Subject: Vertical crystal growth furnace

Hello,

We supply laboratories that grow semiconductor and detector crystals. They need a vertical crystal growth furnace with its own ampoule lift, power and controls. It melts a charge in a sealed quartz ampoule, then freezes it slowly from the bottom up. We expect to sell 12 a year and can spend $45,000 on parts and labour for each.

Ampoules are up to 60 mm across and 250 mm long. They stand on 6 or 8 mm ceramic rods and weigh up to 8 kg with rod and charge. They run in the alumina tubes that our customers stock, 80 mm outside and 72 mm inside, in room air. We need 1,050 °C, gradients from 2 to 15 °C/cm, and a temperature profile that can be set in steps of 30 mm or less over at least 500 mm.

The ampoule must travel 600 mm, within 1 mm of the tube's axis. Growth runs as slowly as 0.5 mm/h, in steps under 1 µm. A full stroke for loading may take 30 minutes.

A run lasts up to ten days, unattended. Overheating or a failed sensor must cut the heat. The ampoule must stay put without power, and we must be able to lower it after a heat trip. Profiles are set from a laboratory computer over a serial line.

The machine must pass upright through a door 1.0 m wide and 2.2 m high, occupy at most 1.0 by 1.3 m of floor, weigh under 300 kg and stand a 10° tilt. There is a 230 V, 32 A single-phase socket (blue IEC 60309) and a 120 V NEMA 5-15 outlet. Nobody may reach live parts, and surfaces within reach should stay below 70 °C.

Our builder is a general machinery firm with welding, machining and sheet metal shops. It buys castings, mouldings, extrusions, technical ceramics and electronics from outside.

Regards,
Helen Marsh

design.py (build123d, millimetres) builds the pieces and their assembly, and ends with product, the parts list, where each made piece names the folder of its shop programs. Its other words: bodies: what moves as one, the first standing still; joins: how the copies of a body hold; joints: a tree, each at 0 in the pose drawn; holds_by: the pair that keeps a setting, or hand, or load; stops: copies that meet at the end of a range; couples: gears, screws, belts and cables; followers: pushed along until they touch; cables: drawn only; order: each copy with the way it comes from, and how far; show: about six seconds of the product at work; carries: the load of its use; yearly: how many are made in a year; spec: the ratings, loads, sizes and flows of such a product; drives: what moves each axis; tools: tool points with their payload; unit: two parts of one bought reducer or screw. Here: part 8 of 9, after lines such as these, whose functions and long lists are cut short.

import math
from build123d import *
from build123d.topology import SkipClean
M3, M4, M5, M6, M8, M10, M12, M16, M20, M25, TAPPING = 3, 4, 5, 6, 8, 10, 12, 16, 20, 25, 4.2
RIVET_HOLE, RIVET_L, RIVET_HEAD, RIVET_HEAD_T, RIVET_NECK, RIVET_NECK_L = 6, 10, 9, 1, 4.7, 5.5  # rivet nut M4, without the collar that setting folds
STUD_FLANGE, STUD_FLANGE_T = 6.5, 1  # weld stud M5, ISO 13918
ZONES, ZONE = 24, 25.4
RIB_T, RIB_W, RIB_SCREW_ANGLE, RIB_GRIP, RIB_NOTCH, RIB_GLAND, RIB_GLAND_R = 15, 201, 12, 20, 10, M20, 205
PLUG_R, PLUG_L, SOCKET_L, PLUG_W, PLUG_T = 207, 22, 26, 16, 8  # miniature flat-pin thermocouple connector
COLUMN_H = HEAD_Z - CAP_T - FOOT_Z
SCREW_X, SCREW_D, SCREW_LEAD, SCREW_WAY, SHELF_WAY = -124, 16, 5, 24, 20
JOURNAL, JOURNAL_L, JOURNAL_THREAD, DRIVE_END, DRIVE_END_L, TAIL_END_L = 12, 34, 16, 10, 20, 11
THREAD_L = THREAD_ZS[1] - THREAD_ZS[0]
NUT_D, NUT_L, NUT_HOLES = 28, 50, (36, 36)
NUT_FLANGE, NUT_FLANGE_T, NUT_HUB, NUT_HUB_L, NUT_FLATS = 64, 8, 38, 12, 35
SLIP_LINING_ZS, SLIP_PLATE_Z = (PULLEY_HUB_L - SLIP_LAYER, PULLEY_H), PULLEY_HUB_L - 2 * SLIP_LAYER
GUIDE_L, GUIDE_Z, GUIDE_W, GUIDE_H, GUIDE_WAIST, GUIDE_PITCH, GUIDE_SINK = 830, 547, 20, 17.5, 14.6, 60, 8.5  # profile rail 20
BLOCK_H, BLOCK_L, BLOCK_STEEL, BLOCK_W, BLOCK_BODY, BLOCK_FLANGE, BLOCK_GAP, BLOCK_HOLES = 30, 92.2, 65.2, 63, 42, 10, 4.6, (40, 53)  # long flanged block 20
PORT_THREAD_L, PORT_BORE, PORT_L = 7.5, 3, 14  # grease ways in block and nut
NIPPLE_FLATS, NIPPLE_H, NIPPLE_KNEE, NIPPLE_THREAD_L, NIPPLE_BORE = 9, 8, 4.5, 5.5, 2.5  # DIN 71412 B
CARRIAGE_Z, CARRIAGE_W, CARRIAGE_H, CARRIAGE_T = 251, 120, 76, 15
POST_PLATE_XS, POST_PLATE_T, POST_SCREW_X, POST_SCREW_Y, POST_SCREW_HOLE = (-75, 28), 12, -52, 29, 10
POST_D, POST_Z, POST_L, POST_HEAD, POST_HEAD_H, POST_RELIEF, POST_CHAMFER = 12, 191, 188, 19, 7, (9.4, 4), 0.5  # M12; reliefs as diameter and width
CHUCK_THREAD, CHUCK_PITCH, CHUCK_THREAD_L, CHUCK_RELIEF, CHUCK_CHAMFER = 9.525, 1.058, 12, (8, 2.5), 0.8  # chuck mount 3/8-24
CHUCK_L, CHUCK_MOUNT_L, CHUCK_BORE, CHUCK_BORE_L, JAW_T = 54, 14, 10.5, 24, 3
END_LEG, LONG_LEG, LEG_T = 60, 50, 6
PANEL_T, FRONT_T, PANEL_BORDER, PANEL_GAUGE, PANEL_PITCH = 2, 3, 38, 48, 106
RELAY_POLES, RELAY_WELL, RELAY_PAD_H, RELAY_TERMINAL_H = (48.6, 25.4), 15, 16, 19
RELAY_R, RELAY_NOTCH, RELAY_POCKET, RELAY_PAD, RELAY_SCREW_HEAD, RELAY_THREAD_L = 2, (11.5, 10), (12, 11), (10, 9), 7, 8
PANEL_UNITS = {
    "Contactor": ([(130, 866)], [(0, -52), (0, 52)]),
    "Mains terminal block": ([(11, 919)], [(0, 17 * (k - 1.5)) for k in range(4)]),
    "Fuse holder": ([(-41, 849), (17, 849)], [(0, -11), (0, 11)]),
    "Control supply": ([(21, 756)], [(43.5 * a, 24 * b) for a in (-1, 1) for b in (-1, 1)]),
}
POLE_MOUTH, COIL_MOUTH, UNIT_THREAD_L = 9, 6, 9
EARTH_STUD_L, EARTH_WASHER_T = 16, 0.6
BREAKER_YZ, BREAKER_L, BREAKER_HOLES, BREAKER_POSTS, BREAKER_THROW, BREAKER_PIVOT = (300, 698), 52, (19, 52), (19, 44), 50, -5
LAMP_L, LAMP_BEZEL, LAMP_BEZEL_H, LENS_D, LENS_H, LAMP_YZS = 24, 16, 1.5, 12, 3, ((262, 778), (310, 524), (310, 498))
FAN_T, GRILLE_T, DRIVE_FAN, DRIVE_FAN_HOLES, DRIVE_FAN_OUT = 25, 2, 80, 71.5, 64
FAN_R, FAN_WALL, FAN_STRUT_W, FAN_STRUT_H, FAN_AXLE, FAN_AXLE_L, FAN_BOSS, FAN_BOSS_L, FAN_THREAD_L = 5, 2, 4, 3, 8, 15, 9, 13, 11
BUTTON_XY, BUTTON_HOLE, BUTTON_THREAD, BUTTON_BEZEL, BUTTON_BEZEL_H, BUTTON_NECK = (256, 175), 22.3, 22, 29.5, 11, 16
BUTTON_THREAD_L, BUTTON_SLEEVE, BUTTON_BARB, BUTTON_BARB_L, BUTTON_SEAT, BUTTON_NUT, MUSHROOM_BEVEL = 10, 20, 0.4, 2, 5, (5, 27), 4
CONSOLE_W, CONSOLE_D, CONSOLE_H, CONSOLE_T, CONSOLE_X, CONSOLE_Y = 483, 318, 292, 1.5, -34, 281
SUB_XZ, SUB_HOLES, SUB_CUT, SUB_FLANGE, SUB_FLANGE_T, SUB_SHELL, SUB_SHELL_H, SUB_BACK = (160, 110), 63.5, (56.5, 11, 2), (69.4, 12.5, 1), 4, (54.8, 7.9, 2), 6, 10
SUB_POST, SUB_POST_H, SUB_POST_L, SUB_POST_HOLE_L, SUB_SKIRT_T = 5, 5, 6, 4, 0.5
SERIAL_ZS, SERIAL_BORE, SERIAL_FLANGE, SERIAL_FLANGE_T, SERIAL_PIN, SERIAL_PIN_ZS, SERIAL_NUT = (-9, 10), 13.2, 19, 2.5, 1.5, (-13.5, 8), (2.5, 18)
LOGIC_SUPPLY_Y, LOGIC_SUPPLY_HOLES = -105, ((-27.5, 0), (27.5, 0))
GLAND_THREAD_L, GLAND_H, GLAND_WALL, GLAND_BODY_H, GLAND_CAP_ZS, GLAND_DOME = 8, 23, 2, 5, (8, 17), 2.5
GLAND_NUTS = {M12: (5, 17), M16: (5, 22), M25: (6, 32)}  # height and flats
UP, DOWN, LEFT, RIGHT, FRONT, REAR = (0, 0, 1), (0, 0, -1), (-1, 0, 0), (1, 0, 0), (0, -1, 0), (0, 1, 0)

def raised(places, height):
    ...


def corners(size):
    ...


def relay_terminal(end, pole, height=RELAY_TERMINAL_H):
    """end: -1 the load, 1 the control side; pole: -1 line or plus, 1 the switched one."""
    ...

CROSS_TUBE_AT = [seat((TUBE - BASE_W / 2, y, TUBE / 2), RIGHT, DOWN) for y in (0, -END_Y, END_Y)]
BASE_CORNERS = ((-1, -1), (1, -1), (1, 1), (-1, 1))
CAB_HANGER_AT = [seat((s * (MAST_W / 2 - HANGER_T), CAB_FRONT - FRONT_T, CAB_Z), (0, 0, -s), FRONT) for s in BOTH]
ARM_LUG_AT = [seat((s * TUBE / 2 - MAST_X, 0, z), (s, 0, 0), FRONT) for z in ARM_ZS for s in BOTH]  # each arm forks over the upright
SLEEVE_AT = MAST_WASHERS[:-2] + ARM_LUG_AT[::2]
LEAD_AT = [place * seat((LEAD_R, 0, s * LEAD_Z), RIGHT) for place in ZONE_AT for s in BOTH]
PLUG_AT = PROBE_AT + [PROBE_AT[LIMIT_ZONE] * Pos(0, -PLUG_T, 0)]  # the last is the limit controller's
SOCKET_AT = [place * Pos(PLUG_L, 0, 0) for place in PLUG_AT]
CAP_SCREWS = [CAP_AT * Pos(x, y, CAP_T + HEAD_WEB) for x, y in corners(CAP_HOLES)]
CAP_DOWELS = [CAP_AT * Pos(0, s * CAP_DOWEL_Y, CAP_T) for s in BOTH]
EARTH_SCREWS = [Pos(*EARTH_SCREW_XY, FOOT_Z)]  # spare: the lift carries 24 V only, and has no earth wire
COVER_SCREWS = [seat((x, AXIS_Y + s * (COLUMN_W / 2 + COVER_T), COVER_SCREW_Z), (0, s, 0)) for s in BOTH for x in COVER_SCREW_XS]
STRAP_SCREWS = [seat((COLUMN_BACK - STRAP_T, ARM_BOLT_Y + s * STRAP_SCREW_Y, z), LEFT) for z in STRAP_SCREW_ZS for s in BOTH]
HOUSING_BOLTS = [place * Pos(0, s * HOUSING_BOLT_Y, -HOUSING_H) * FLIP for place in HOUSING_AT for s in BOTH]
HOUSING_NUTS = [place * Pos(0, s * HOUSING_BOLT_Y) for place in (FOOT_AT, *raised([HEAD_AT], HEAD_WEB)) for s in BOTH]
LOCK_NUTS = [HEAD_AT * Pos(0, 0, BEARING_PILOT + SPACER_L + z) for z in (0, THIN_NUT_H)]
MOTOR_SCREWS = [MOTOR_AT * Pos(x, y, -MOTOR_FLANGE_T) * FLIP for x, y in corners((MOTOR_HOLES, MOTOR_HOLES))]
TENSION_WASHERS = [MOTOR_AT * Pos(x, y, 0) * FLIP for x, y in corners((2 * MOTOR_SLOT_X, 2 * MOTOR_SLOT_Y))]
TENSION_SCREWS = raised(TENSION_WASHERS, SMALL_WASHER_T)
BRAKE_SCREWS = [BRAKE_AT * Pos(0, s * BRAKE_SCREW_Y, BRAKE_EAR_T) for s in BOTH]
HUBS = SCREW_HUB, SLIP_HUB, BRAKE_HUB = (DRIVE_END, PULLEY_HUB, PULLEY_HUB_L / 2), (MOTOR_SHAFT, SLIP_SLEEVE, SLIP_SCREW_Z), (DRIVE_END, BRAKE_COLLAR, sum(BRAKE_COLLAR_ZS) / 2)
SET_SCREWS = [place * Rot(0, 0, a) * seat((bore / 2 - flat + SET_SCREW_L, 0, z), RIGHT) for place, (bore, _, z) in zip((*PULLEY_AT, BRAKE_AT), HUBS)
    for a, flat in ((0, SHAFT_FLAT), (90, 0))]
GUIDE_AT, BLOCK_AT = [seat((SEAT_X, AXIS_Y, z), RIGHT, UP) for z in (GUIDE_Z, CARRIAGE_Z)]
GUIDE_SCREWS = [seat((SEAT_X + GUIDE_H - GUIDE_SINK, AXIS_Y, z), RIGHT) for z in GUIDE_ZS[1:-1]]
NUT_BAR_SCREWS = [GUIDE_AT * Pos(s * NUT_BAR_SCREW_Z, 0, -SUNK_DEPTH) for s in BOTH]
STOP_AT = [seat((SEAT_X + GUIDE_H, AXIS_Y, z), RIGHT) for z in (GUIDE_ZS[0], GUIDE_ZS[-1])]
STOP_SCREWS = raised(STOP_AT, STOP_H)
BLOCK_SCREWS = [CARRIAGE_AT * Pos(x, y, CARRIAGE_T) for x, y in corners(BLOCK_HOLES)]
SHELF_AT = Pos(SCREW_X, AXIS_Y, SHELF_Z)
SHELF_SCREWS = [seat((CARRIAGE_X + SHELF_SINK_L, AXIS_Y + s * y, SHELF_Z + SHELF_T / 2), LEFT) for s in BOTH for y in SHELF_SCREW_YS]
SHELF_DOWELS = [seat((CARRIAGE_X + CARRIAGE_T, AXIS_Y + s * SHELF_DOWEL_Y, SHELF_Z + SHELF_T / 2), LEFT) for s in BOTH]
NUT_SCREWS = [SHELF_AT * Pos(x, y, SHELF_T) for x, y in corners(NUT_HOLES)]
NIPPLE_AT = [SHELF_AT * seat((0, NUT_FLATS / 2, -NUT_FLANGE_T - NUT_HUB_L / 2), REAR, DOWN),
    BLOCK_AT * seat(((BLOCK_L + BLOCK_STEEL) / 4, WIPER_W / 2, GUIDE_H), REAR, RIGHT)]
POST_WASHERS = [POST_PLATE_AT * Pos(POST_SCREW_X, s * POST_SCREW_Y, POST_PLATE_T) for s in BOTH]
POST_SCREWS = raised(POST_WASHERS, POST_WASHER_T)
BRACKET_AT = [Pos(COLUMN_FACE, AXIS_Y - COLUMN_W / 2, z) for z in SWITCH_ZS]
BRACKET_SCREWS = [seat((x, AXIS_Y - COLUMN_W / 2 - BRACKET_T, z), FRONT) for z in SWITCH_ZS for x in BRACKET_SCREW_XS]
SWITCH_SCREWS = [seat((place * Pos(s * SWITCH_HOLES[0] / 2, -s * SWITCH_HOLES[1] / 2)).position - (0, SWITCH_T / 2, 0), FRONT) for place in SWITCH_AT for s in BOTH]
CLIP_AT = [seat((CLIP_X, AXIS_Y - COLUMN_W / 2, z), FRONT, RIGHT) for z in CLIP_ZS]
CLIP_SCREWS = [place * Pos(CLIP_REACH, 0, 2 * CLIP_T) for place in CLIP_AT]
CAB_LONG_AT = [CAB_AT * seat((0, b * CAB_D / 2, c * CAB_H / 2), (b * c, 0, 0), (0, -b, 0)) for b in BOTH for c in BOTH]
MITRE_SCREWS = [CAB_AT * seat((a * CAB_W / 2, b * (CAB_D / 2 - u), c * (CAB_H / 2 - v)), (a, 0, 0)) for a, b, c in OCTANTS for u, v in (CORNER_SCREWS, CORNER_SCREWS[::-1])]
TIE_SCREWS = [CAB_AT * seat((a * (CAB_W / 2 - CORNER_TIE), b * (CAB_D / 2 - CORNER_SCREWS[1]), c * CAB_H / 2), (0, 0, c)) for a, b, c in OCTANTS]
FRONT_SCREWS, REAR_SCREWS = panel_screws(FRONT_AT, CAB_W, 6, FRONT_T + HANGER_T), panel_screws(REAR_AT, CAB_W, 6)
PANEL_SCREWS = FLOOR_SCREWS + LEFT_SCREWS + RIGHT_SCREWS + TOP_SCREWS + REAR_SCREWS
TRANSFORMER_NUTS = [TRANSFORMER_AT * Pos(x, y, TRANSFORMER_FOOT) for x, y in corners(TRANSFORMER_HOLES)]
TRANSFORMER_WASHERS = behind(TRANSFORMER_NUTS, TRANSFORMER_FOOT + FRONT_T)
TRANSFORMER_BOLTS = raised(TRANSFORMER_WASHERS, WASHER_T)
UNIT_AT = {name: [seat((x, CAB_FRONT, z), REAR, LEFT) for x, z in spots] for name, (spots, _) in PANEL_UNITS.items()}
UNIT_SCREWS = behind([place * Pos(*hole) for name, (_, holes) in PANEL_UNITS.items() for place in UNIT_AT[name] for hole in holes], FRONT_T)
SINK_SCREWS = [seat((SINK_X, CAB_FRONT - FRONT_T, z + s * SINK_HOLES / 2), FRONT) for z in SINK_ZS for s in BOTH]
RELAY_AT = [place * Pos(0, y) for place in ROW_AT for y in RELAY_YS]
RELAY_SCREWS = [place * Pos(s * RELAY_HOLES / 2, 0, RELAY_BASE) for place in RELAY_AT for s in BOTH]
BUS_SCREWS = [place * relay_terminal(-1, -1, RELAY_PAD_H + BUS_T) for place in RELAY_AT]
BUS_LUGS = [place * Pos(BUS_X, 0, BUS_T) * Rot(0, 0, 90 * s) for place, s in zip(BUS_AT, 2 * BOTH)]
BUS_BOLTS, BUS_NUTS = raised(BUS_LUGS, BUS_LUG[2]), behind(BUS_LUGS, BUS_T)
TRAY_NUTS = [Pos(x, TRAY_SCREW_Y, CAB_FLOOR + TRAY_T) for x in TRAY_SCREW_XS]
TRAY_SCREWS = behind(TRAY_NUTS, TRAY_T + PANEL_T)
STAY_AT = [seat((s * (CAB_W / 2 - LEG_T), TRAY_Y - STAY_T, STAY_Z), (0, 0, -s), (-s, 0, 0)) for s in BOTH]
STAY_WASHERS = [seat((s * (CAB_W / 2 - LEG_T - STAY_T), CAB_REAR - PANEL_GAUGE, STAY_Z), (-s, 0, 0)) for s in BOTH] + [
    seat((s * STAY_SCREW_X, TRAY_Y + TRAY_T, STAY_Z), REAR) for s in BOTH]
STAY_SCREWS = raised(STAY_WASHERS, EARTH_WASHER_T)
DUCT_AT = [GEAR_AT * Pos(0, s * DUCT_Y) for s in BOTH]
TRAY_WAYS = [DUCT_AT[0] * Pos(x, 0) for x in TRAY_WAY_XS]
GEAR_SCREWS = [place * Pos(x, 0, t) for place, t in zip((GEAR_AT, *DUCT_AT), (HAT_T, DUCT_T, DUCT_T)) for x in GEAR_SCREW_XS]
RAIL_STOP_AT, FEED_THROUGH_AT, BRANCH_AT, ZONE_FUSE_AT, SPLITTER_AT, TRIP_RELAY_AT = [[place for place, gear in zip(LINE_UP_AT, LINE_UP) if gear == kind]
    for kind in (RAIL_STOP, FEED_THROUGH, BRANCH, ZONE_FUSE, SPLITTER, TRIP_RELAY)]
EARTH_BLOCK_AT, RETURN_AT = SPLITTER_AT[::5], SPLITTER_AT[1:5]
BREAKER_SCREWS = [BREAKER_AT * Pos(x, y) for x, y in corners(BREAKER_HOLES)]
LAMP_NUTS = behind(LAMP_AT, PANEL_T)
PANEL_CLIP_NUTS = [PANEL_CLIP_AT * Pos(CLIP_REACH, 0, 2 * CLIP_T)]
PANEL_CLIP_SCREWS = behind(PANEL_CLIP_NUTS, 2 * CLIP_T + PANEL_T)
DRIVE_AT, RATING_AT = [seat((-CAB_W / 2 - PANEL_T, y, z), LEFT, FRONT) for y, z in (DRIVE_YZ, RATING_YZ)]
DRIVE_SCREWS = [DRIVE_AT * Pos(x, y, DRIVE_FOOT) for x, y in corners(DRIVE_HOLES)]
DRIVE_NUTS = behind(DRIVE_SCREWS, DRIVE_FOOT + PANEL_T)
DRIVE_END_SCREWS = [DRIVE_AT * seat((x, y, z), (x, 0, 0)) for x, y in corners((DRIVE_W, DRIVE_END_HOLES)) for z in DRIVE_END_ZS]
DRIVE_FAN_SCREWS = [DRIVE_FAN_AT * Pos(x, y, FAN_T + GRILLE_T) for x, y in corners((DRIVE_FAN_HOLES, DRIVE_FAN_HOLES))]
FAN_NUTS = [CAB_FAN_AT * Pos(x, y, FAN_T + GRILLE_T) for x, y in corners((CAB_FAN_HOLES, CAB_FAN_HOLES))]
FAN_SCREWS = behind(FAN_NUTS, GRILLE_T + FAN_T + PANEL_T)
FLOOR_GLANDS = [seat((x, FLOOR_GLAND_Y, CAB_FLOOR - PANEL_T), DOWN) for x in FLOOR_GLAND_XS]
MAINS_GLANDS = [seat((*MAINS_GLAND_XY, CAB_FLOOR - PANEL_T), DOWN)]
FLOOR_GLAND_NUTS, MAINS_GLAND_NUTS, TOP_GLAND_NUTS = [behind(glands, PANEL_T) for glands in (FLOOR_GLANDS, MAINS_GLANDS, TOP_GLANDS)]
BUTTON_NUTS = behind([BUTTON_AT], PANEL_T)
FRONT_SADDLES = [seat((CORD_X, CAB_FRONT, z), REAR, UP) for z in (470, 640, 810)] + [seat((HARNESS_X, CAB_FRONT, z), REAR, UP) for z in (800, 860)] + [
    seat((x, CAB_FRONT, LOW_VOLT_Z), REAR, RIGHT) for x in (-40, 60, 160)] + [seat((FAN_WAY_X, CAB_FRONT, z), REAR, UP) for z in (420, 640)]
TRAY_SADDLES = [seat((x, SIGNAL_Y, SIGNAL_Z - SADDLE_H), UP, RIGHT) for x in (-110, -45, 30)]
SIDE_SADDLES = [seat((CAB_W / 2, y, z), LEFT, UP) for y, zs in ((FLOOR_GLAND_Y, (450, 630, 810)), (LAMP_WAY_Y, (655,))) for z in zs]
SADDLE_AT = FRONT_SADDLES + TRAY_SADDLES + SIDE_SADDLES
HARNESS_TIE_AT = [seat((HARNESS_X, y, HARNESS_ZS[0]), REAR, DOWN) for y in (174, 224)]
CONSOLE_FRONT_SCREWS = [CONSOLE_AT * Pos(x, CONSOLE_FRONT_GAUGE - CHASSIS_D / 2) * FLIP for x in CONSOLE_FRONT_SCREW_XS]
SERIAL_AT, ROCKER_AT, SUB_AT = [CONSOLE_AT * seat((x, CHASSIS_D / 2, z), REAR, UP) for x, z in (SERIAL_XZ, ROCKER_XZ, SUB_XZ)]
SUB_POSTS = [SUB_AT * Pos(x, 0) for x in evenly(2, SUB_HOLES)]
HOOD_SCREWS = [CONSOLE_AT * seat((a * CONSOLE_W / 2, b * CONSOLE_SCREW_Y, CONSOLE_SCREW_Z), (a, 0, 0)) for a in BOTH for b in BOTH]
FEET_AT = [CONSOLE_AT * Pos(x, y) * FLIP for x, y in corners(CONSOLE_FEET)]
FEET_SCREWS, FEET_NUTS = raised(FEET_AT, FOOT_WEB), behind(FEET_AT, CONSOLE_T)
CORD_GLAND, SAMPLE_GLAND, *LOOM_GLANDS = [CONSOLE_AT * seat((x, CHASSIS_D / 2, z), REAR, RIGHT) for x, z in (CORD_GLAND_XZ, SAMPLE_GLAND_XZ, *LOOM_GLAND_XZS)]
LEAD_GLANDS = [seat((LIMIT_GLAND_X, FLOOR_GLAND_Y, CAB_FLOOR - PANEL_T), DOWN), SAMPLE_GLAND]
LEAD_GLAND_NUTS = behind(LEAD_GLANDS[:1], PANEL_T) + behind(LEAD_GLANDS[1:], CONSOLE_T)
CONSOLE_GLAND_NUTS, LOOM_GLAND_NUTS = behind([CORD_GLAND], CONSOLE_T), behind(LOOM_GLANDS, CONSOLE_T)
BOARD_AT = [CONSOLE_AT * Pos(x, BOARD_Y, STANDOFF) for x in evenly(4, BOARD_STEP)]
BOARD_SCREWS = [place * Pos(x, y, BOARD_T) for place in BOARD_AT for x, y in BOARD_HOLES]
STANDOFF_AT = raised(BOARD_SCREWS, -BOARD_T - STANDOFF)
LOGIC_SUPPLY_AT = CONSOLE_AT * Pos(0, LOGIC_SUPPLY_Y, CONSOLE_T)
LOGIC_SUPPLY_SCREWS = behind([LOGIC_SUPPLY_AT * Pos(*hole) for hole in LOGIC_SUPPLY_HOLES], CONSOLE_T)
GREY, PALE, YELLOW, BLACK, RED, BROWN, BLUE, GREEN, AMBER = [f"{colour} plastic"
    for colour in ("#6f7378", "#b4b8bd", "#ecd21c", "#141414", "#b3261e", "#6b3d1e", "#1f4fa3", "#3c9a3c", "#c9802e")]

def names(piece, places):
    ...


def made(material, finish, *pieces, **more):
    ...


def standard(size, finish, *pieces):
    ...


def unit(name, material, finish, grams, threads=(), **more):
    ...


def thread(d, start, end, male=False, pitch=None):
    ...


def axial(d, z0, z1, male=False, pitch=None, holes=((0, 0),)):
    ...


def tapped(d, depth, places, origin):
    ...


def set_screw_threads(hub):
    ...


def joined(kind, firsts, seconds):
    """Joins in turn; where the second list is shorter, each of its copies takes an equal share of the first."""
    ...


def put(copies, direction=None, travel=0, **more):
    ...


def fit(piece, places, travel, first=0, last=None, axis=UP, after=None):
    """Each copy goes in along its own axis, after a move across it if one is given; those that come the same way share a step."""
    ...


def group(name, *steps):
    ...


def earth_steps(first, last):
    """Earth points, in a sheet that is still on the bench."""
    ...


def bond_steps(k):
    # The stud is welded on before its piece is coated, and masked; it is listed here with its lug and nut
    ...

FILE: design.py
def lift_steps():
    bearing = lambda kind, n: [f"{kind} inner ring-{n}", f"{kind} outer ring-{n}"]
    covered = [n for n, place in zip(names("Guide screw", GUIDE_SCREWS), GUIDE_SCREWS) if abs(place.position.Z - CARRIAGE_Z) < BLOCK_L / 2 + 5]
    yield put("Column foot-1")
    yield put("Column-1", UP, 30)
    yield put("Nut bar-1", UP, COLUMN_H)
    yield from fit("Nut bar screw", NUT_BAR_SCREWS, 20)
    yield put("Column cap-1", UP, 30)
    yield from fit("Cap dowel", CAP_DOWELS, 20)
    yield put("Dust cap-1", UP, 20)
    yield group("strap", put("Column strap-1"), put(names("Strap lug", 2), LEFT, 30))
    yield put("@strap", LEFT, 30)
    yield from fit("Strap screw", STRAP_SCREWS, 20) + fit("Earth screw", EARTH_SCREWS, 20)
    yield group("guide", put(["Guide rail-1", "Guide block-1"]), put("Grease nipple-2", FRONT, 20))
    yield put("@guide", RIGHT, 40)
    yield put([n for n in names("Guide screw", GUIDE_SCREWS) if n not in covered], RIGHT, 30)
    yield put(covered, RIGHT, 30, aside=dict.fromkeys(("Guide block-1", "Grease nipple-2"), [0, 0, 2 * GUIDE_PITCH]))
    yield from fit("End stop", STOP_AT, 20) + fit("Stop screw", STOP_SCREWS, 40)
    yield group("shelf", put("Carriage shelf-1"), *fit("Shelf dowel", SHELF_DOWELS, 20))
    yield group("carriage", put(["Ball screw-1", "Ball nut-1"]), put("@shelf", UP, THREAD_L),
        *fit("Flange screw", NUT_SCREWS, 45), put("Carriage plate-1", LEFT, 30), *fit("Shelf screw", SHELF_SCREWS, 30))
    yield put("@carriage", path=[[0, 0, 65], [150, 0, 0]])
    yield from fit("Block screw", BLOCK_SCREWS, 30)
    yield put("Grease nipple-1", REAR, 70)
    yield put("Bearing housing-2", UP, 70)
    yield put(bearing("Angular bearing", 1), UP, 60)
    yield put(bearing("Angular bearing", 2), UP, 60)
    yield put("Head channel-1", UP, 50)
    yield from fit("Head screw", CAP_SCREWS, 25)
    yield put(bearing("Bearing", 1), DOWN, 50)
    yield put("Circlip-1", DOWN, 40)
    yield group("lower housing", put("Bearing housing-1"), put("Wave washer-1", UP, 20))
    yield put("@lower housing", DOWN, 50)
    yield from fit("Housing bolt", HOUSING_BOLTS, 40) + fit("Housing nut", HOUSING_NUTS, 15)
    yield put(["Drag brake case-1", "Drag brake hub-1"], DOWN, 40)
    yield from fit("Brake screw", BRAKE_SCREWS, 30) + fit("Set screw", SET_SCREWS, 20, 4, after=(0, 0, -30))
    for copy in ("Bearing spacer-1", *names("Lock nut", LOCK_NUTS), "Screw pulley-1"):
        yield put(copy, UP, 50)
    yield group("motor", put(["Gear motor case-1", "Gear motor shaft-1"]), put("Motor plate-1", UP, 50),
        *fit("Motor screw", MOTOR_SCREWS, 20, 0, 2, after=(-40, 0, 0)), *fit("Motor screw", MOTOR_SCREWS, 20, 2, after=(40, 0, 0)))
    yield put("@motor", DOWN, 50)
    yield from fit("Tension washer", TENSION_WASHERS, 20) + fit("Tension screw", TENSION_SCREWS, 25)
    yield put(SLIP_PARTS, UP, 50)
    yield from fit("Set screw", SET_SCREWS, 20, 0, 4, after=(0, 0, 50))
    yield put("Timing belt-1", in_place="wound")  # laid over the pulleys with the motor slid inward, then tensioned
    yield put("Belt cover-1", UP, 60)
    yield from fit("Cover screw", COVER_SCREWS, 15)
    yield group("post", put("Post plate-1"), put("Ampoule post-1", DOWN, POST_L), put("Post nut-1", UP, POST_L), put("Chuck-1", UP, 20))
    yield put("@post", UP, 30)
    yield from fit("Post washer", POST_WASHERS, 10) + fit("Post screw", POST_SCREWS, 30)
    yield put(names("Switch bracket", BRACKET_AT), FRONT, 40)
    yield from fit("Bracket screw", BRACKET_SCREWS, 15)
    for n in (1, 2):
        yield put([f"Limit switch body-{n}", f"Limit switch lever-{n}"], FRONT, 40)
    yield from fit("Switch screw", SWITCH_SCREWS, 20) + fit("Column clip", CLIP_AT, 15) + fit("Column clip screw", CLIP_SCREWS, 15)


def connector_names(n):
    return [f"Heater connector-{n}", *[f"Connector {part}-{k}" for part in ("clamp", "latch") for k in (2 * n - 1, 2 * n)]]


def saddle_names():
    """Of those on the front panel, the gear tray and the switch panel."""
    copies = iter(names("Wire saddle", SADDLE_AT))
    return [[next(copies) for _ in places] for places in (FRONT_SADDLES, TRAY_SADDLES, SIDE_SADDLES)]


def cabinet_steps():
    front_saddles, tray_saddles, side_saddles = saddle_names()
    for n, side in enumerate(("left end", "right end")):
        a, outward = 4 * n, (2 * n - 1, 0, 0)
        inward = [-v for v in outward]
        yield group(
            side, put(f"Cabinet post-{2 * n + 1}"), put([f"Corner block-{a + 1}", f"Corner block-{a + 2}"], inward, 70),
            put(f"Cabinet cross rail-{2 * n + 1}", DOWN, 70), put(f"Cabinet cross rail-{2 * n + 2}", UP, 70),
            put([f"Corner block-{a + 3}", f"Corner block-{a + 4}"], inward, 70), put(f"Cabinet post-{2 * n + 2}", REAR, 70),
            *fit("Mitre screw", MITRE_SCREWS, 20, 8 * n, 8 * n + 8))
    yield put("@left end")
    yield put(names("Cabinet long rail", CAB_LONG_AT), RIGHT, 40)
    yield put("@right end", RIGHT, 40)
    yield from fit("Corner screw", TIE_SCREWS, 20)
    for n in range(4):
        yield group(f"bus {n + 1}", put(f"Bus bar-{n + 1}"), *fit("Bus lug", BUS_LUGS, 15, n, n + 1),
            *fit("Bus bolt", BUS_BOLTS, 20, n, n + 1), *fit("Bus nut", BUS_NUTS, 15, n, n + 1))
    for n in (0, 1):
        yield group(f"relay bank {n + 1}", put(f"Heat sink-{n + 1}"), *fit("Solid state relay", RELAY_AT, 20, 12 * n, 12 * n + 12),
            *fit("Relay screw", RELAY_SCREWS, 35, 24 * n, 24 * n + 24), put(f"@bus {2 * n + 1}", RIGHT, 30), put(f"@bus {2 * n + 2}", RIGHT, 30),
            *fit("Bus screw", BUS_SCREWS, 20, 12 * n, 12 * n + 12))
    yield group(
        "front", put("Front panel-1"), *earth_steps(2, 3), put(front_saddles, REAR, 20),
        put("@relay bank 1", REAR, 30), put("@relay bank 2", REAR, 30), *fit("Sink screw", SINK_SCREWS, 20),
        *[step for name, places in UNIT_AT.items() for step in fit(name, places, 30)], *fit("Unit screw", UNIT_SCREWS, 20), put("Transformer-1", REAR, 300),
        *fit("Transformer washer", TRANSFORMER_WASHERS, 10), *fit("Transformer bolt", TRANSFORMER_BOLTS, 30), *fit("Transformer nut", TRANSFORMER_NUTS, 25))
    yield put("@front", FRONT, 310)
    yield put(names("Cabinet hanger", CAB_HANGER_AT), FRONT, 30)
    yield from fit("Front screw", FRONT_SCREWS, 25)
    yield group(
        "floor", put("Floor panel-1"), *earth_steps(0, 1), *fit("Cabinet gland", FLOOR_GLANDS, 15), *fit("Cabinet gland nut", FLOOR_GLAND_NUTS, 15),
        *fit("Mains gland", MAINS_GLANDS, 15), *fit("Mains gland nut", MAINS_GLAND_NUTS, 15), put("Lead gland-1", DOWN, 15), put("Lead gland nut-1", UP, 15),
        put(["Cabinet fan frame-1", "Cabinet fan rotor-1"], UP, 30), put("Fan guard-1", UP, 20), *fit("Fan screw", FAN_SCREWS, 40), *fit("Fan nut", FAN_NUTS, 15), *bond_steps(0))
    yield put("@floor", DOWN, 40)
    for piece, places, axis in (("Tray stay", STAY_AT, RIGHT), ("Stay washer", STAY_WASHERS, UP), ("Stay screw", STAY_SCREWS, UP)):
        yield from fit(piece, places, END_LEG + 10, 0, 2, axis, after=(0, 120, 0))
    yield group(
        "tray", put("Gear tray-1"), *fit("Tray nut", TRAY_NUTS, 10, after=(0, 40, 0)), *fit("Tray grommet", TRAY_WAYS, 15, axis=DOWN), put(tray_saddles, UP, 20),
        put(["Top-hat rail-1", *names("Wire duct", DUCT_AT)], REAR, 40), *fit("Duct screw", GEAR_SCREWS, 70),
        *fit("Earth block", EARTH_BLOCK_AT, 70), *fit("Return block", RETURN_AT, 70), *fit("Branch breaker", BRANCH_AT, 70),
        *[put(names("Zone fuse", ZONES)[k::2] + names("Drive terminal", FEED_THROUGH_AT)[k::2], REAR, 70) for k in (0, 1)],
        *fit("Trip relay", TRIP_RELAY_AT, 70), *fit("Rail stop", RAIL_STOP_AT, 70), *fit("Duct cover", DUCT_AT, 30))
    yield put("@tray", path=[[0, 0, LONG_LEG + 5], [0, 120, 0]])
    yield from fit("Tray screw", TRAY_SCREWS, 15) + fit("Stay washer", STAY_WASHERS, 90, 2) + fit("Stay screw", STAY_SCREWS, 90, 2)
    yield group(
        "drive side", put("Drive panel-1"), *earth_steps(5, 6), put("Rating plate-1", LEFT, 10),
        put([f"Stepper drive {part}-1" for part in ("case", "fan rotor", "grille", "terminals", "inputs")], LEFT, 30),
        *fit("Drive screw", DRIVE_SCREWS, 14), *fit("Drive nut", DRIVE_NUTS, 12), *fit("Drive end screw", DRIVE_END_SCREWS, 15), *fit("Drive fan screw", DRIVE_FAN_SCREWS, 40))
    yield put("@drive side", LEFT, 30)
    yield group(
        "switch side", put("Switch panel-1"), *earth_steps(1, 2), put("Limit controller case-1", RIGHT, 100), put("Limit controller clamp-1", LEFT, 100),
        put(["Breaker case-1", "Breaker handle-1", "Breaker shroud-1"], LEFT, 40), put(side_saddles, LEFT, 20),
        *fit("Breaker screw", BREAKER_SCREWS, 15), *[put([f"Pilot lamp-{n}", f"Lamp lens-{n}"], RIGHT, 30) for n in (1, 2, 3)], *fit("Lamp nut", LAMP_NUTS, 30),
        put("Panel clip-1", LEFT, 15), *fit("Panel clip screw", PANEL_CLIP_SCREWS, 15), *fit("Panel clip nut", PANEL_CLIP_NUTS, 15))
    yield put("@switch side", RIGHT, 100)
    yield put(names("Harness tie", HARNESS_TIE_AT), in_place="tied")
    yield group(
        "top", put("Top panel-1"), *earth_steps(4, 5), put("Cabinet gland-5", UP, 15), put("Cabinet gland nut-5", DOWN, 15),
        put(["Stop button housing-1", "Stop button mushroom-1"], UP, 30), *fit("Stop button nut", BUTTON_NUTS, 20), put("Stop button contacts-1", DOWN, 20))
    yield put("@top", UP, 60)
    yield group("rear", put("Rear panel-1"), *earth_steps(3, 4))
    yield put("@rear", REAR, 60)
    yield from fit("Panel screw", PANEL_SCREWS, 15)


def console_steps():
    yield put("Console chassis-1")
    yield from fit("Foot nut", FEET_NUTS, 10) + fit("Standoff", STANDOFF_AT, 15, axis=DOWN) + fit("Rubber foot", FEET_AT, 10) + fit("Foot screw", FEET_SCREWS, 25)
    yield from fit("Cord gland", [CORD_GLAND], 15) + fit("Console gland nut", CONSOLE_GLAND_NUTS, 15)
    yield from fit("Loom gland", LOOM_GLANDS, 15) + fit("Loom gland nut", LOOM_GLAND_NUTS, 15)
    yield from fit("Lead gland", LEAD_GLANDS, 15, 1) + fit("Lead gland nut", LEAD_GLAND_NUTS, 15, 1)
    yield from fit("Zone board", BOARD_AT, 40) + fit("Board screw", BOARD_SCREWS, 15)
    yield from fit("Logic supply", [LOGIC_SUPPLY_AT], 40) + fit("Supply screw", LOGIC_SUPPLY_SCREWS, 15)
    yield from earth_steps(10, 11) + bond_steps(2)
    yield put(["Rocker switch housing-1", "Rocker switch rocker-1"], REAR, 30)
    yield put("Serial socket-1", FRONT, 20)
    yield put("Serial socket nut-1", REAR, 20)
    yield put("Signal socket-1", FRONT, 20)
    yield from fit("Socket post", SUB_POSTS, 15)
    yield group("console front", put("Console front-1"), *bond_steps(3))
    yield put("@console front", FRONT, 30)
    yield from fit("Console screw", CONSOLE_FRONT_SCREWS, 20)
    yield group("hood", put("Console hood-1"), *bond_steps(4))
    yield put("@hood", UP, CONSOLE_H + 10)
    yield from fit("Hood screw", HOOD_SCREWS, 15)


# ---------------------------------------------------------------- product
POWDER, STAINLESS, ZINC, CERAMIC = "#1c1c1f paint", "stainless steel", "zinc steel", "white ceramic"
HARD_STAINLESS = "hardened stainless steel"  # the age-hardened clinch nuts and studs that are made for stainless sheet
THERMOCOUPLE = "thermocouple type K, low drift, to 1250 C, insulated junction, Nicrosil sheath 3 x 145, stop collar at 125, with miniature flat-pin plug"
GUIDE = "profile rail and carriage 20, long flanged, 830 long, 21.2 kN, with two extra end holes"
BALL_SCREW = "ball screw and nut 16 x 5, thread 875 long, 13.5 kN"
ANGULAR_BEARING = "angular contact ball bearing 7001, 12 x 28 x 8, 30 degrees, sealed, for pairing"
GEAR_MOTOR = "stepper gear motor NEMA 34, 24 V 2 A, planetary gearbox 100:1"
SLIP_PULLEY = "timing pulley HTD 3M, 40 teeth, 15 mm belt, on a friction slip hub, bore 16, set to 2.1 N m"
DRAG_BRAKE = "multi-disc friction drag brake, spring loaded, flanged, bore 10, set to 0.25 N m"
SWITCH = "roller lever limit switch, V3 size, 5 A 250 V"
STEPPER_DRIVE = "microstepping drive 24 V 3 A, finned, with brushless fan motor"
LIMITER = "panel limit controller 48 x 48, type K, latching relay output 3 A, 230 V"
BREAKER = "two-pole panel circuit breaker and main switch 32 A 250 V, long delay, with terminal shroud"
LAMP = "LED pilot lamp 12 mm, 24 V"
FAN = "cooling fan 120 x 25 with brushless motor, 24 V 4 W, 135 m3/h"
DUCT = "slotted wiring duct 40 x 60 with cover, 460 long"
ROCKER = "snap-in mains rocker switch, 2 poles, 6 A 250 V"
STOP_BUTTON = "emergency stop push button 22 mm, mushroom 40, latching, pull to release"
CONNECTOR = "inline plug and socket, 13 poles, 13 A, with latches and cable clamps"
PAYLOAD, THRUST, TOP_SPEED, FAN_RPM = 10, 1500, 0.5, 2300
INNER_RINGS = ["Bearing inner ring-1", *names("Angular bearing inner ring", 2)]
SLIP_PARTS = ["Motor pulley-1", "Slip hub-1", *names("Slip lining", SLIP_LINING_ZS), "Slip plate-1", "Slip spring-1", "Slip nut-1"]

product = {
    "name": "Vertical 24-zone crystal growth furnace",
    "yearly": 12,
    "pieces": {
        **made("mild steel S235", POWDER, "Side tube", "Cross tube", "Base post", "Left upright", "Right upright", "Crossbar", "Levelling plate",
            "Furnace angle", "Mast hanger", "Cabinet hanger", "Lift arm", "Arm lug", "Crush sleeve", "Column strap", "Strap lug", "Front panel"),
        **made("stainless steel 304", STAINLESS, "End plate", "Tie rod", "Shell cleat", "Front shell", "Rear shell", "Retainer", "Terminal strip", "Guard", "Gap cover", "Notched gap cover", "Connector rail",
            "Belt cover", "Switch bracket", "Arm spacer"),
        **made("ceramic fibre board", CERAMIC, "Heater ring", "Backing ring", "Slit filler", "End disc", "Tube adapter", "Bore plug", "Heat pad"),
        **made("ceramic fibre board", CERAMIC, "Zone gasket"),  # of the same fibre as soft paper 3 thick, drawn and cut as it lies squeezed
        **made("kanthal FeCrAl", "grey steel", "Element", flexible=True),
        **made("kanthal FeCrAl", "grey steel", "Lead rod"),
        **made("ceramic Al2O3", CERAMIC, "Process tube", "Coil former"),
        **made("aluminium 6061-T6", "aluminium", "Lower rib", "Upper rib", "Column foot", "Column", "Column cap", "Head channel", "Bearing housing",
            "Motor plate", "Carriage plate", "Carriage shelf", "Corner block", "Heat sink"),
        "Post plate": {"folder": "post_plate", "material": "aluminium 6061-T6", "finish": "aluminium", "threads": axial(POST_D, 0, POST_PLATE_T)},
        "Ampoule post": {"folder": "ampoule_post", "material": "alloy steel 42CrMo4", "finish": ZINC,  # bar as sold, quenched and tempered
            "threads": axial(POST_D, POST_HEAD_H + POST_RELIEF[1], POST_L, True) + axial(CHUCK_THREAD, POST_L + CHUCK_RELIEF[1], POST_L + CHUCK_THREAD_L, True, CHUCK_PITCH)},
        **made("stainless steel 303", STAINLESS, "Bearing spacer", "End stop"),
        **made("mild steel S235", ZINC, "Nut bar", "Tray stay"),
        **made("free-cutting steel 11SMnPb30", "blackened steel", "Dust cap"),
        **made("aluminium 6063-T6", POWDER, "Cabinet post", "Cabinet cross rail", "Cabinet long rail"),
        **made("steel DC01", POWDER, "Rear panel", "Drive panel", "Switch panel", "Top panel", "Floor panel", "Console chassis", "Console front"),
        **made("galvanised steel DX51D", ZINC, "Gear tray"),
        **made("copper", "tin", "Bus bar"),
        **made("steel DC01", "#3b7f8c paint", "Console hood"),
        **made("aluminium 5052-H32", "#4a6572 paint", "Rating plate"),
        **made("FR4", "#1d6b3a plastic", "Zone board"),

        **standard("ISO4017 M12x70", ZINC, "Jack bolt"),
        **standard("ISO4017 M10x75", ZINC, "Mast bolt", "Lift bolt"),
        **standard("ISO4017 M10x25", ZINC, "Transformer bolt"),

        **standard("ISO4017 M8x20", ZINC, "Hanger bolt"),
        **standard("ISO4017 M6x12", ZINC, "Bus bolt"),
        **standard("ISO4032 M12", ZINC, "Jack nut"),
        **standard("ISO4032 M10", ZINC, "Mast nut", "Lift nut"),
        **standard("ISO4032 M8", ZINC, "Hanger nut", "Tail nut"),
        **standard("ISO4032 M6", ZINC, "Housing nut", "Bus nut"),
        **standard("ISO4032 M5", ZINC, "Earth nut", "Bonding nut"),
        **standard("ISO7040 M10", ZINC, "Transformer nut"),
        **standard("ISO10511 M4", ZINC, "Fan nut", "Drive nut", "Panel clip nut"),
        **standard("ISO7089 M6", STAINLESS, "Tension washer"),
        **standard("ISO4032 M12", STAINLESS, "Post nut"),
        **standard("ISO4035 M12x1", ZINC, "Lock nut", "Lamp nut"),
        **standard("ISO4762 M8x25", STAINLESS, "Tail bolt"),
        **standard("ISO4762 M8x25", ZINC, "Shelf screw"),  # class 8.8
        **standard("ISO4762 M6x35", STAINLESS, "Housing bolt"),
        **standard("ISO4762 M6x25", STAINLESS, "Block screw"),
        **standard("ISO4762 M6x16", STAINLESS, "Head screw", "Tension screw"),
        **standard("ISO4762 M5x40", STAINLESS, "Stop screw"),
        **standard("ISO4762 M5x25", STAINLESS, "Rib screw"),
        **standard("ISO4762 M5x20", STAINLESS, "Guide screw"),
        **standard("ISO4762 M5x16", STAINLESS, "Motor screw"),
        **standard("ISO10642 M4x12", STAINLESS, "Nut bar screw", "Cleat screw"),
        **standard("ISO2338 5x16", "ground steel", "Cap dowel", "Shelf dowel"),
        **standard("ISO7380 M6x30", STAINLESS, "Flange screw"),
        **standard("ISO7380 M6x25", STAINLESS, "Post screw"),
        **standard("ISO7380 M6x16", STAINLESS, "Rod screw"),
        **standard("ISO7380 M6x12", STAINLESS, "Strap screw"),
        **standard("ISO7045 M5x20", STAINLESS, "Earth screw"),
        **standard("ISO7045 M5x16", STAINLESS, "Front screw"),
        **standard("ISO7045 M5x12", STAINLESS, "Mitre screw", "Corner screw", "Sink screw", "Stay screw"),
        **standard("ISO7045 M5x10", STAINLESS, "Panel screw", "Foot screw", "Tray screw"),
        **standard("ISO7045 M4x35", STAINLESS, "Fan screw", "Drive fan screw"),
        **standard("ISO7045 M4x16", STAINLESS, "Terminal screw", "Mast clip screw"),
        **standard("ISO7045 M4x12", STAINLESS, "Drive screw", "Panel clip screw"),
        **standard("ISO7045 M4x10", STAINLESS, "Unit screw", "Relay screw", "Brake screw", "Shell screw"),
        **standard("ISO7045 M4x8", STAINLESS, "Guard screw", "Cover screw", "Bracket screw", "Column clip screw", "Bus screw"),
        **standard("ISO7045 M4x6", STAINLESS, "Retainer screw"),
        **standard("ISO7045 M3x16", STAINLESS, "Twin plug screw"),
        **standard("ISO7045 M3x14", STAINLESS, "Switch screw"),
        **standard("ISO7045 M3x8", STAINLESS, "Plug screw", "Breaker screw"),
        **standard("ISO7045 M3x6", STAINLESS, "Board screw", "Supply screw", "Drive end screw", "Signal plug screw"),
        **standard("TAPPING 4.2x9.5", STAINLESS, "Rail screw", "Hood screw", "Console screw", "Duct screw"),
        **standard("ISO4026 M5x8", "blackened steel", "Set screw"),
        **standard("CLINCH M5", STAINLESS, "Foot nut", "Tray nut"),
        **standard("CLINCH M5", HARD_STAINLESS, "Shell nut"),
        **standard("STUD M5x16", HARD_STAINLESS, "Earth stud"),
        **standard("STANDOFF M3x8", ZINC, "Standoff"),
        **standard("BEARING 6001", "ground steel", "Bearing inner ring", "Bearing outer ring"),
        **{piece: unit("large washer M10, 25 x 2, zinc steel", "steel", ZINC, 6.3) for piece in ("Angle washer", "Mast washer", "Lift washer", "Transformer washer")},
        "Plug washer": unit("large washer DIN 9021 M3, 9 x 0.8, stainless", "stainless steel 304", STAINLESS, 0.35),
        "Post washer": unit("heavy washer DIN 7349 M6, 17 x 3, zinc steel", "steel", ZINC, 4.6),
        **{piece: unit("serrated lock washer DIN 6798 M5", "spring steel", ZINC, 0.25) for piece in ("Earth lock washer", "Bonding washer", "Stay washer")},
        "Bonding stud": unit("weld stud M5 x 16, ISO 13918 PT, steel 4.8, copper plated", "mild steel S235", "copper plated steel", 2.12,
            axial(M5, 2 * STUD_FLANGE_T, EARTH_STUD_L, True)),
        "Mast clip nut": unit("blind rivet nut M4, flat head, sheet 0.5-3, steel", ZINC, ZINC, 1.38, axial(M4, -RIVET_NECK_L, -RIVET_L)),
        "Grommet": unit("silicone grommet for hole 24 in plate 5, bore 12", "silicone", "black rubber", 4.5),
        "Tray grommet": unit("rubber grommet for hole 16 in sheet 2, bore 12", "rubber", "black rubber", 1),
        "Wire saddle": unit("self-adhesive nylon wire saddle for bundles to 16 mm, base 25 x 20", "pa66", "white plastic", 2.2),
        "Cable tie": unit("nylon cable tie 100 x 3.6, heat stabilised", "pa66", BLACK, 0.2, flexible=True),
        **{piece: unit("nylon cable tie 140 x 3.6", "pa66", BLACK, 0.4, flexible=True) for piece in ("Harness tie", "Hank tie")},
        "Wire splice": unit("closed-end crimp wire connector to 1.5 mm2, nylon insulated", "pa66", "white plastic", 0.4),
        "Lift cable tie": unit("nylon cable tie 140 x 3.6, natural", "pa66", "white plastic", 0.4, flexible=True),
        "Circlip": unit("shaft circlip DIN 471 12 x 1, groove 11.5 x 1.1", "spring steel", "blackened spring steel", 0.5, flexible=True),
        "Wave washer": unit("wave spring washer for bearing 6001, 27.6 x 23 x 0.3, 40 N", "spring steel", "bright steel", 0.43, flexible=True),
        "Tube plug": unit("tube end plug or cap, plug for tube 50 x 50 x 1-2.5", "LDPE", BLACK, 14.3),
        "Rubber foot": unit("screw-on instrument foot, rubber, 30 x 15, for M5", "rubber", "black rubber", 10),
        **{piece: unit("nylon P-clip 8 mm, 12 wide, M4, natural", "pa6", "white plastic", 1) for piece in ("Column clip", "Panel clip")},
        "Mast clip": unit("nylon P-clip 24 mm, 12 wide, M4, natural", "pa6", "white plastic", 2.4),
        "Rib gland": unit("brass dome cable gland M20 x 1.5, silicone seal, to 200 C", "brass, nickel plated", "nickel", 38, axial(RIB_GLAND, 0, -GLAND_THREAD_L, True)),
        **{piece: unit(f"nylon dome cable gland M{d} x 1.5", "pa6", "light grey plastic", d * d / 40, axial(d, 0, -GLAND_THREAD_L, True, 1.5))
            for piece, d in (("Cabinet gland", M16), ("Cord gland", M16), ("Mains gland", M25), ("Loom gland", M25), ("Lead gland", M12))},
        **{piece: unit(f"gland locknut M{d} x 1.5, nylon", "pa6", "light grey plastic", d / 10, axial(d, 0, GLAND_NUTS[d][0], pitch=1.5))
            for piece, d in (("Cabinet gland nut", M16), ("Console gland nut", M16), ("Mains gland nut", M25), ("Loom gland nut", M25), ("Lead gland nut", M12))},

        "Zone terminal": unit("porcelain terminal block, 2 poles, 25 A", "porcelain", CERAMIC, 28),
        "Lead bead": unit("steatite insulating tube 8 x 3.3 x 15", "ceramic steatite", CERAMIC, 1.6),
        "Thermocouple sheath": unit(THERMOCOUPLE, "nickel alloy Nicrosil", STAINLESS, 8),
        "Thermocouple plug": unit(THERMOCOUPLE, "PPS-GF40", YELLOW, 4, thread(M3, (PLUG_L / 2, PLUG_T / 2, 0), (PLUG_L / 2, -PLUG_T / 2, 0))),
        **{piece: unit("miniature flat-pin thermocouple socket, type K", "PPS-GF40", YELLOW, 5) for piece in ("Thermocouple socket", "Sample socket")},
        "Guide rail": unit(GUIDE, "bearing steel", "ground steel", 1834),
        "Guide block": unit(GUIDE, "bearing steel", "ground steel", 520, axial(M6, BLOCK_H, BLOCK_H - BLOCK_FLANGE, holes=corners(BLOCK_HOLES))
            + tapped(M6, PORT_THREAD_L, NIPPLE_AT[1:], BLOCK_AT)),
        "Grease nipple": unit("grease nipple M6, DIN 71412 B, 45 degrees", ZINC, ZINC, 6.1, axial(M6, -NIPPLE_THREAD_L, 0, True)),
        "Ball screw": unit(BALL_SCREW, "bearing steel", "blackened steel", 1240,
            axial(SCREW_D, 0, THREAD_L, True, SCREW_LEAD) + axial(JOURNAL, THREAD_L + JOURNAL_L - JOURNAL_THREAD, THREAD_L + JOURNAL_L, True, 1)),
        "Ball nut": unit(BALL_SCREW, "bearing steel", "blackened steel", 370,
            axial(SCREW_D, -NUT_L, 0, pitch=SCREW_LEAD) + axial(M6, 0, -NUT_FLANGE_T, holes=corners(NUT_HOLES)) + tapped(M6, PORT_THREAD_L, NIPPLE_AT[:1], SHELF_AT)),
        "Angular bearing inner ring": unit(ANGULAR_BEARING, "bearing steel", "ground steel", 7),
        "Angular bearing outer ring": unit(ANGULAR_BEARING, "bearing steel", "ground steel", 14),
        "Gear motor case": unit(GEAR_MOTOR, "steel", POWDER, 4500),
        "Gear motor shaft": unit(GEAR_MOTOR, "steel", "ground steel", 102),
        "Screw pulley": unit("timing pulley HTD 3M, 40 teeth, 15 mm belt, bore 10", "aluminium 6061", "aluminium", 60, set_screw_threads(SCREW_HUB)),
        "Motor pulley": unit(SLIP_PULLEY, "aluminium 6061", "aluminium", 27),
        "Slip hub": unit(SLIP_PULLEY, "steel", "blackened steel", 116, set_screw_threads(SLIP_HUB)),
        "Slip lining": unit(SLIP_PULLEY, "phenolic friction lining", BROWN, 2),
        "Slip plate": unit(SLIP_PULLEY, "steel", "blackened steel", 8.5),  # without the tabs that key it to the hub
        "Slip spring": unit(SLIP_PULLEY, "spring steel", "blackened spring steel", 3.4),
        "Slip nut": unit(SLIP_PULLEY, "steel", "blackened steel", 21),
        "Drag brake case": unit(DRAG_BRAKE, "steel", ZINC, 90),
        "Drag brake hub": unit(DRAG_BRAKE, "steel", "blackened steel", 36, set_screw_threads(BRAKE_HUB)),
        "Timing belt": unit("timing belt round-tooth 3 mm, 15 wide, endless, 600 long, 200 teeth", "rubber", "black rubber", 19.7, flexible=True),
        "Chuck": unit("keyless drill chuck 1 to 10 mm, 3/8-24", "steel", "bright steel", 170, axial(CHUCK_THREAD, 0, CHUCK_MOUNT_L, pitch=CHUCK_PITCH)),  # body, sleeve and jaws as one
        "Limit switch body": unit(SWITCH, "pbt", BLACK, 6.1),
        "Limit switch lever": unit(SWITCH, "stainless steel 304", STAINLESS, 0.84),

        "Transformer": unit("isolating transformer 6.3 kVA, 230 V to 4 x 36 V 44 A, class H", "steel", "dark grey paint", 45000),
        "Contactor": unit("contactor 40 A, coil 230 V, with auxiliary contact", "PA6-GF30 V0", "light grey plastic", 555, axial(M4, 0, UNIT_THREAD_L, holes=PANEL_UNITS["Contactor"][1])),
        "Mains terminal block": unit("closed terminal block, finger-safe IP20, 3 poles, 60 A", "PA6-GF30 V0", BLACK, 150,
            axial(M4, 0, UNIT_THREAD_L, holes=PANEL_UNITS["Mains terminal block"][1])),
        "Fuse holder": unit("fuse holder with fuse 10 x 38, 2 A", "PA6-GF30 V0", "light grey plastic", 60, axial(M4, 0, UNIT_THREAD_L, holes=PANEL_UNITS["Fuse holder"][1])),
        "Control supply": unit("enclosed power supply 230 V to 24 V, 100 W", "aluminium", "aluminium", 340, axial(M4, 0, UNIT_THREAD_L, holes=PANEL_UNITS["Control supply"][1])),
        "Logic supply": unit("enclosed power supply 100 to 240 V to 5 V, 25 W, fused", "aluminium", "aluminium", 200, axial(M3, 0, UNIT_THREAD_L, holes=LOGIC_SUPPLY_HOLES)),
        "Solid state relay": unit("solid state relay 25 A, 24 to 380 V AC, control 3 to 32 V DC", "PBT-GF30 V0", BLACK, 103,
            tapped(M4, RELAY_THREAD_L, [relay_terminal(-1, -1, RELAY_PAD_H)], Pos())),
        "Top-hat rail": unit("DIN rail 35 x 7.5, EN 60715, 490 long", "steel", ZINC, 174),
        "Wire duct": unit(DUCT, "PVC", "light grey plastic", 115),
        "Duct cover": unit(DUCT, "PVC", "light grey plastic", 48),
        "Branch breaker": unit("circuit breaker 1-pole C50 230 V", "PA6-GF30 V0", "light grey plastic", 110),
        "Zone fuse": unit("rail fuse terminal 6 mm2 with blade fuse 10 A 58 V", "PA6-GF30 V0", "dark grey plastic", 22),
        "Return block": unit("rail distribution terminal block 80 A, 1 x 16 to 6 x 4 mm2", "PA6-GF30 V0", BLUE, 70),
        "Earth block": unit("rail earth terminal block, 1 x 16 to 6 x 6 mm2, bonded to its rail", "PA6-GF30 V0", GREEN, 80),
        "Rail stop": unit("snap-on end stop for DIN rail 35", "PA6-GF30 V0", "light grey plastic", 8),
        "Drive terminal": unit("rail feed-through terminal block 2.5 mm2", "PA6-GF30 V0", "light grey plastic", 8),
        "Trip relay": unit("rail interface relay 6 mm, coil 5 V DC with diode, contact 5 A 250 V", "PA6-GF30 V0", "light grey plastic", 28),
        "Stop button housing": unit(STOP_BUTTON, "pa66", YELLOW, 14, axial(BUTTON_THREAD, 0, -BUTTON_THREAD_L, True, 1)),
        "Stop button mushroom": unit(STOP_BUTTON, "pa66", RED, 20),
        "Stop button nut": unit("panel nut M22 x 1, nylon", "pa66", BLACK, 1.4, axial(BUTTON_THREAD, 0, BUTTON_NUT[0], pitch=1)),
        "Stop button contacts": unit("snap-on contact block for emergency stop switch, 2 normally closed, 6 A 250 V", "PC V0", "dark grey plastic", 30),
        **{piece: unit("bare ring terminal 1.5 mm2, M5", "copper, tinned", "tin", 0.8) for piece in ("Core lug", "Console lug")},
        **{piece: unit("bare ring terminal 6 mm2, M5", "copper, tinned", "tin", 2.2) for piece in ("Earth lug", "Mast lug")},
        "Bus lug": unit("bare ring terminal 16 mm2, M6", "copper, tinned", "tin", 5),
        "Fan guard": unit("wire finger guard 120", "steel", "chrome", 45),
        "Rocker switch housing": unit(ROCKER, "pa66", BLACK, 4.9),
        "Rocker switch rocker": unit(ROCKER, "pa66", BLACK, 1.6),
        "Serial socket": unit("round panel socket M16 x 1, 4 pins with solder cups", "zinc alloy, nickel plated", "nickel", 11.8, axial(M16, -CONSOLE_T, SERIAL_ZS[1], True, 1)),
        "Serial socket nut": unit("panel nut M16 x 1, 18 across flats", "brass, nickel plated", "nickel", 1.4, axial(M16, 0, SERIAL_NUT[0], pitch=1)),
        "Signal socket": unit("D-sub panel socket, 37 poles with solder cups, flange threaded M3", "steel", "tin", 18, tapped(M3, SUB_FLANGE_T, raised(SUB_POSTS, -CONSOLE_T), SUB_AT)),
        "Socket post": unit("D-sub jack post M3, 5 across flats", "brass, nickel plated", "nickel", 1,
            axial(M3, 0, -SUB_POST_L, True) + axial(M3, SUB_POST_H, SUB_POST_H - SUB_POST_HOLE_L)),
        "Signal plug": unit("D-sub plug, 37 poles, in a side-entry hood with cable clamp", "ABS V0", "dark grey plastic", 40),
        "Limit controller case": unit(LIMITER, "PC V0", "dark grey plastic", 110),
        "Limit controller clamp": unit(LIMITER, "PC V0", "white plastic", 8),
        "Breaker case": unit(BREAKER, "bakelite", BLACK, 140, axial(M3, -PANEL_T, -PANEL_T - UNIT_THREAD_L, holes=corners(BREAKER_HOLES))),
        "Breaker handle": unit(BREAKER, "bakelite", BLACK, 8),
        "Breaker shroud": unit(BREAKER, "PC V0", "light grey plastic", 7),
        "Pilot lamp": unit(LAMP, "brass", "chrome", 12, axial(M12, 0, -LAMP_L, True, 1)),
        "Lamp lens": unit(LAMP, "PC V0", RED, 0.4),
        "Cabinet fan frame": unit(FAN, "pbt, glass-filled", BLACK, 101.5),
        "Cabinet fan rotor": unit(FAN, "pbt, glass-filled", "dark grey plastic", 70),
        "Stepper drive case": unit(STEPPER_DRIVE, "aluminium", POWDER, 1300,
            tapped(M3, UNIT_THREAD_L, DRIVE_END_SCREWS, DRIVE_AT) + tapped(M4, FAN_THREAD_L, raised(DRIVE_FAN_SCREWS, -GRILLE_T - FAN_T), DRIVE_AT)),
        "Stepper drive fan rotor": unit(STEPPER_DRIVE, "pbt, glass-filled", BLACK, 35),
        "Stepper drive grille": unit(STEPPER_DRIVE, "steel", "chrome", 20),
        "Stepper drive terminals": unit(STEPPER_DRIVE, "pa6", "#23402f plastic", 25),
        "Stepper drive inputs": unit(STEPPER_DRIVE, "pa6", "#23402f plastic", 9.5),
        "Heater connector": unit(CONNECTOR, "PA6-GF30 V0", BLACK, 50),  # the mated halves as one
        "Connector clamp": unit(CONNECTOR, "steel", ZINC, 8),
        "Connector latch": unit(CONNECTOR, "spring steel", ZINC, 2.3),
        "Mains plug": unit("plug IEC 60309, 2P+E, 32 A, 230 V", "pa6", "#1f8fd0 plastic", 230),
        "Cord plug": unit("mains plug NEMA 5-15, 15 A", "PVC", BLACK, 45),
    },
    "bodies": {
        "frame": ["Cross tube-1"],
        "carriage": ["Guide block-1", "Carriage plate-1", "Carriage shelf-1", "Ball nut-1", "Post plate-1", "Ampoule post-1", "Chuck-1", "Post nut-1",
            *names("Block screw", BLOCK_SCREWS), *names("Shelf screw", SHELF_SCREWS), *names("Shelf dowel", SHELF_DOWELS), *names("Flange screw", NUT_SCREWS),
            *names("Grease nipple", NIPPLE_AT), *names("Post washer", POST_WASHERS), *names("Post screw", POST_SCREWS)],
        "screw": ["Ball screw-1", *INNER_RINGS, "Bearing spacer-1", *names("Lock nut", LOCK_NUTS), "Circlip-1", "Screw pulley-1", "Set screw-1", "Set screw-2",
            "Drag brake hub-1", "Set screw-5", "Set screw-6"],
        "motor": ["Gear motor shaft-1", *SLIP_PARTS, "Set screw-3", "Set screw-4"],
        "lower switch": ["Limit switch lever-1"],
        "upper switch": ["Limit switch lever-2"],
        "breaker": ["Breaker handle-1"],
        "console switch": ["Rocker switch rocker-1"],
        "cabinet fan": ["Cabinet fan rotor-1"],
        "drive fan": ["Stepper drive fan rotor-1"],
        "stop button": ["Stop button mushroom-1"],
        **{f"connector {n}": connector_names(n) for n in range(1, 5)},
        "cord plug": ["Cord plug-1"],
        "sample socket": ["Sample socket-1"],
    },
    "joins": [
        *[[cross, side, "weld"] for cross in names("Cross tube", CROSS_TUBE_AT) for side in names("Side tube", 2)],
        *[[f"Base post-{k + 1}", f"Side tube-{n + (a > 0)}", "weld"] for k, (a, b) in enumerate(BASE_CORNERS) for n in (1, 3)],
        *[[f"Levelling plate-{k + 1}", tube, "weld"] for k, (a, b) in enumerate(BASE_CORNERS) for tube in (f"Side tube-{1 + (a > 0)}", f"Cross tube-{2 + (b > 0)}")],
        *[[upright, tube, "weld"] for upright in ("Left upright-1", "Right upright-1") for tube in ("Cross tube-1", "Crossbar-1")],
        *joined("press", names("Tube plug", 8), names("Side tube", 4)), ["Tube plug-9", "Left upright-1", "press"], ["Tube plug-10", "Right upright-1", "press"],
        *[[sleeve, "Right upright-1" if place.position.X > 0 else "Left upright-1", "weld"] for sleeve, place in zip(names("Crush sleeve", SLEEVE_AT), SLEEVE_AT)],
        *joined("weld", names("Arm lug", ARM_LUG_AT), names("Lift arm", 2)),
        *joined("weld", names("Strap lug", 2), ["Column strap-1"]),
        *joined("weld", ["Column foot-1", "Column cap-1"], ["Column-1"]),
        *joined("press", names("Cap dowel", CAP_DOWELS) + names("Shelf dowel", SHELF_DOWELS), ["Column cap-1", "Carriage shelf-1"]),
        *joined("rests", names("Coil former", ZONES), names("Heater ring", ZONES)),  # its element is shut in the groove, free to grow
        *[pair for piece in ("Heater ring", "Slit filler") for pair in joined("glue", names(piece, ZONES), names("Backing ring", ZONES))],  # refractory cement
        *joined("weld", names("Lead rod", LEAD_AT), names("Element", ZONES)),
        *joined("press", names("Thermocouple socket", SOCKET_AT), names("Thermocouple plug", PLUG_AT)),  # spring contacts, pulled apart by hand
        *joined("press", INNER_RINGS, ["Ball screw-1"]),  # journals k5, drawn without their few microns of interference
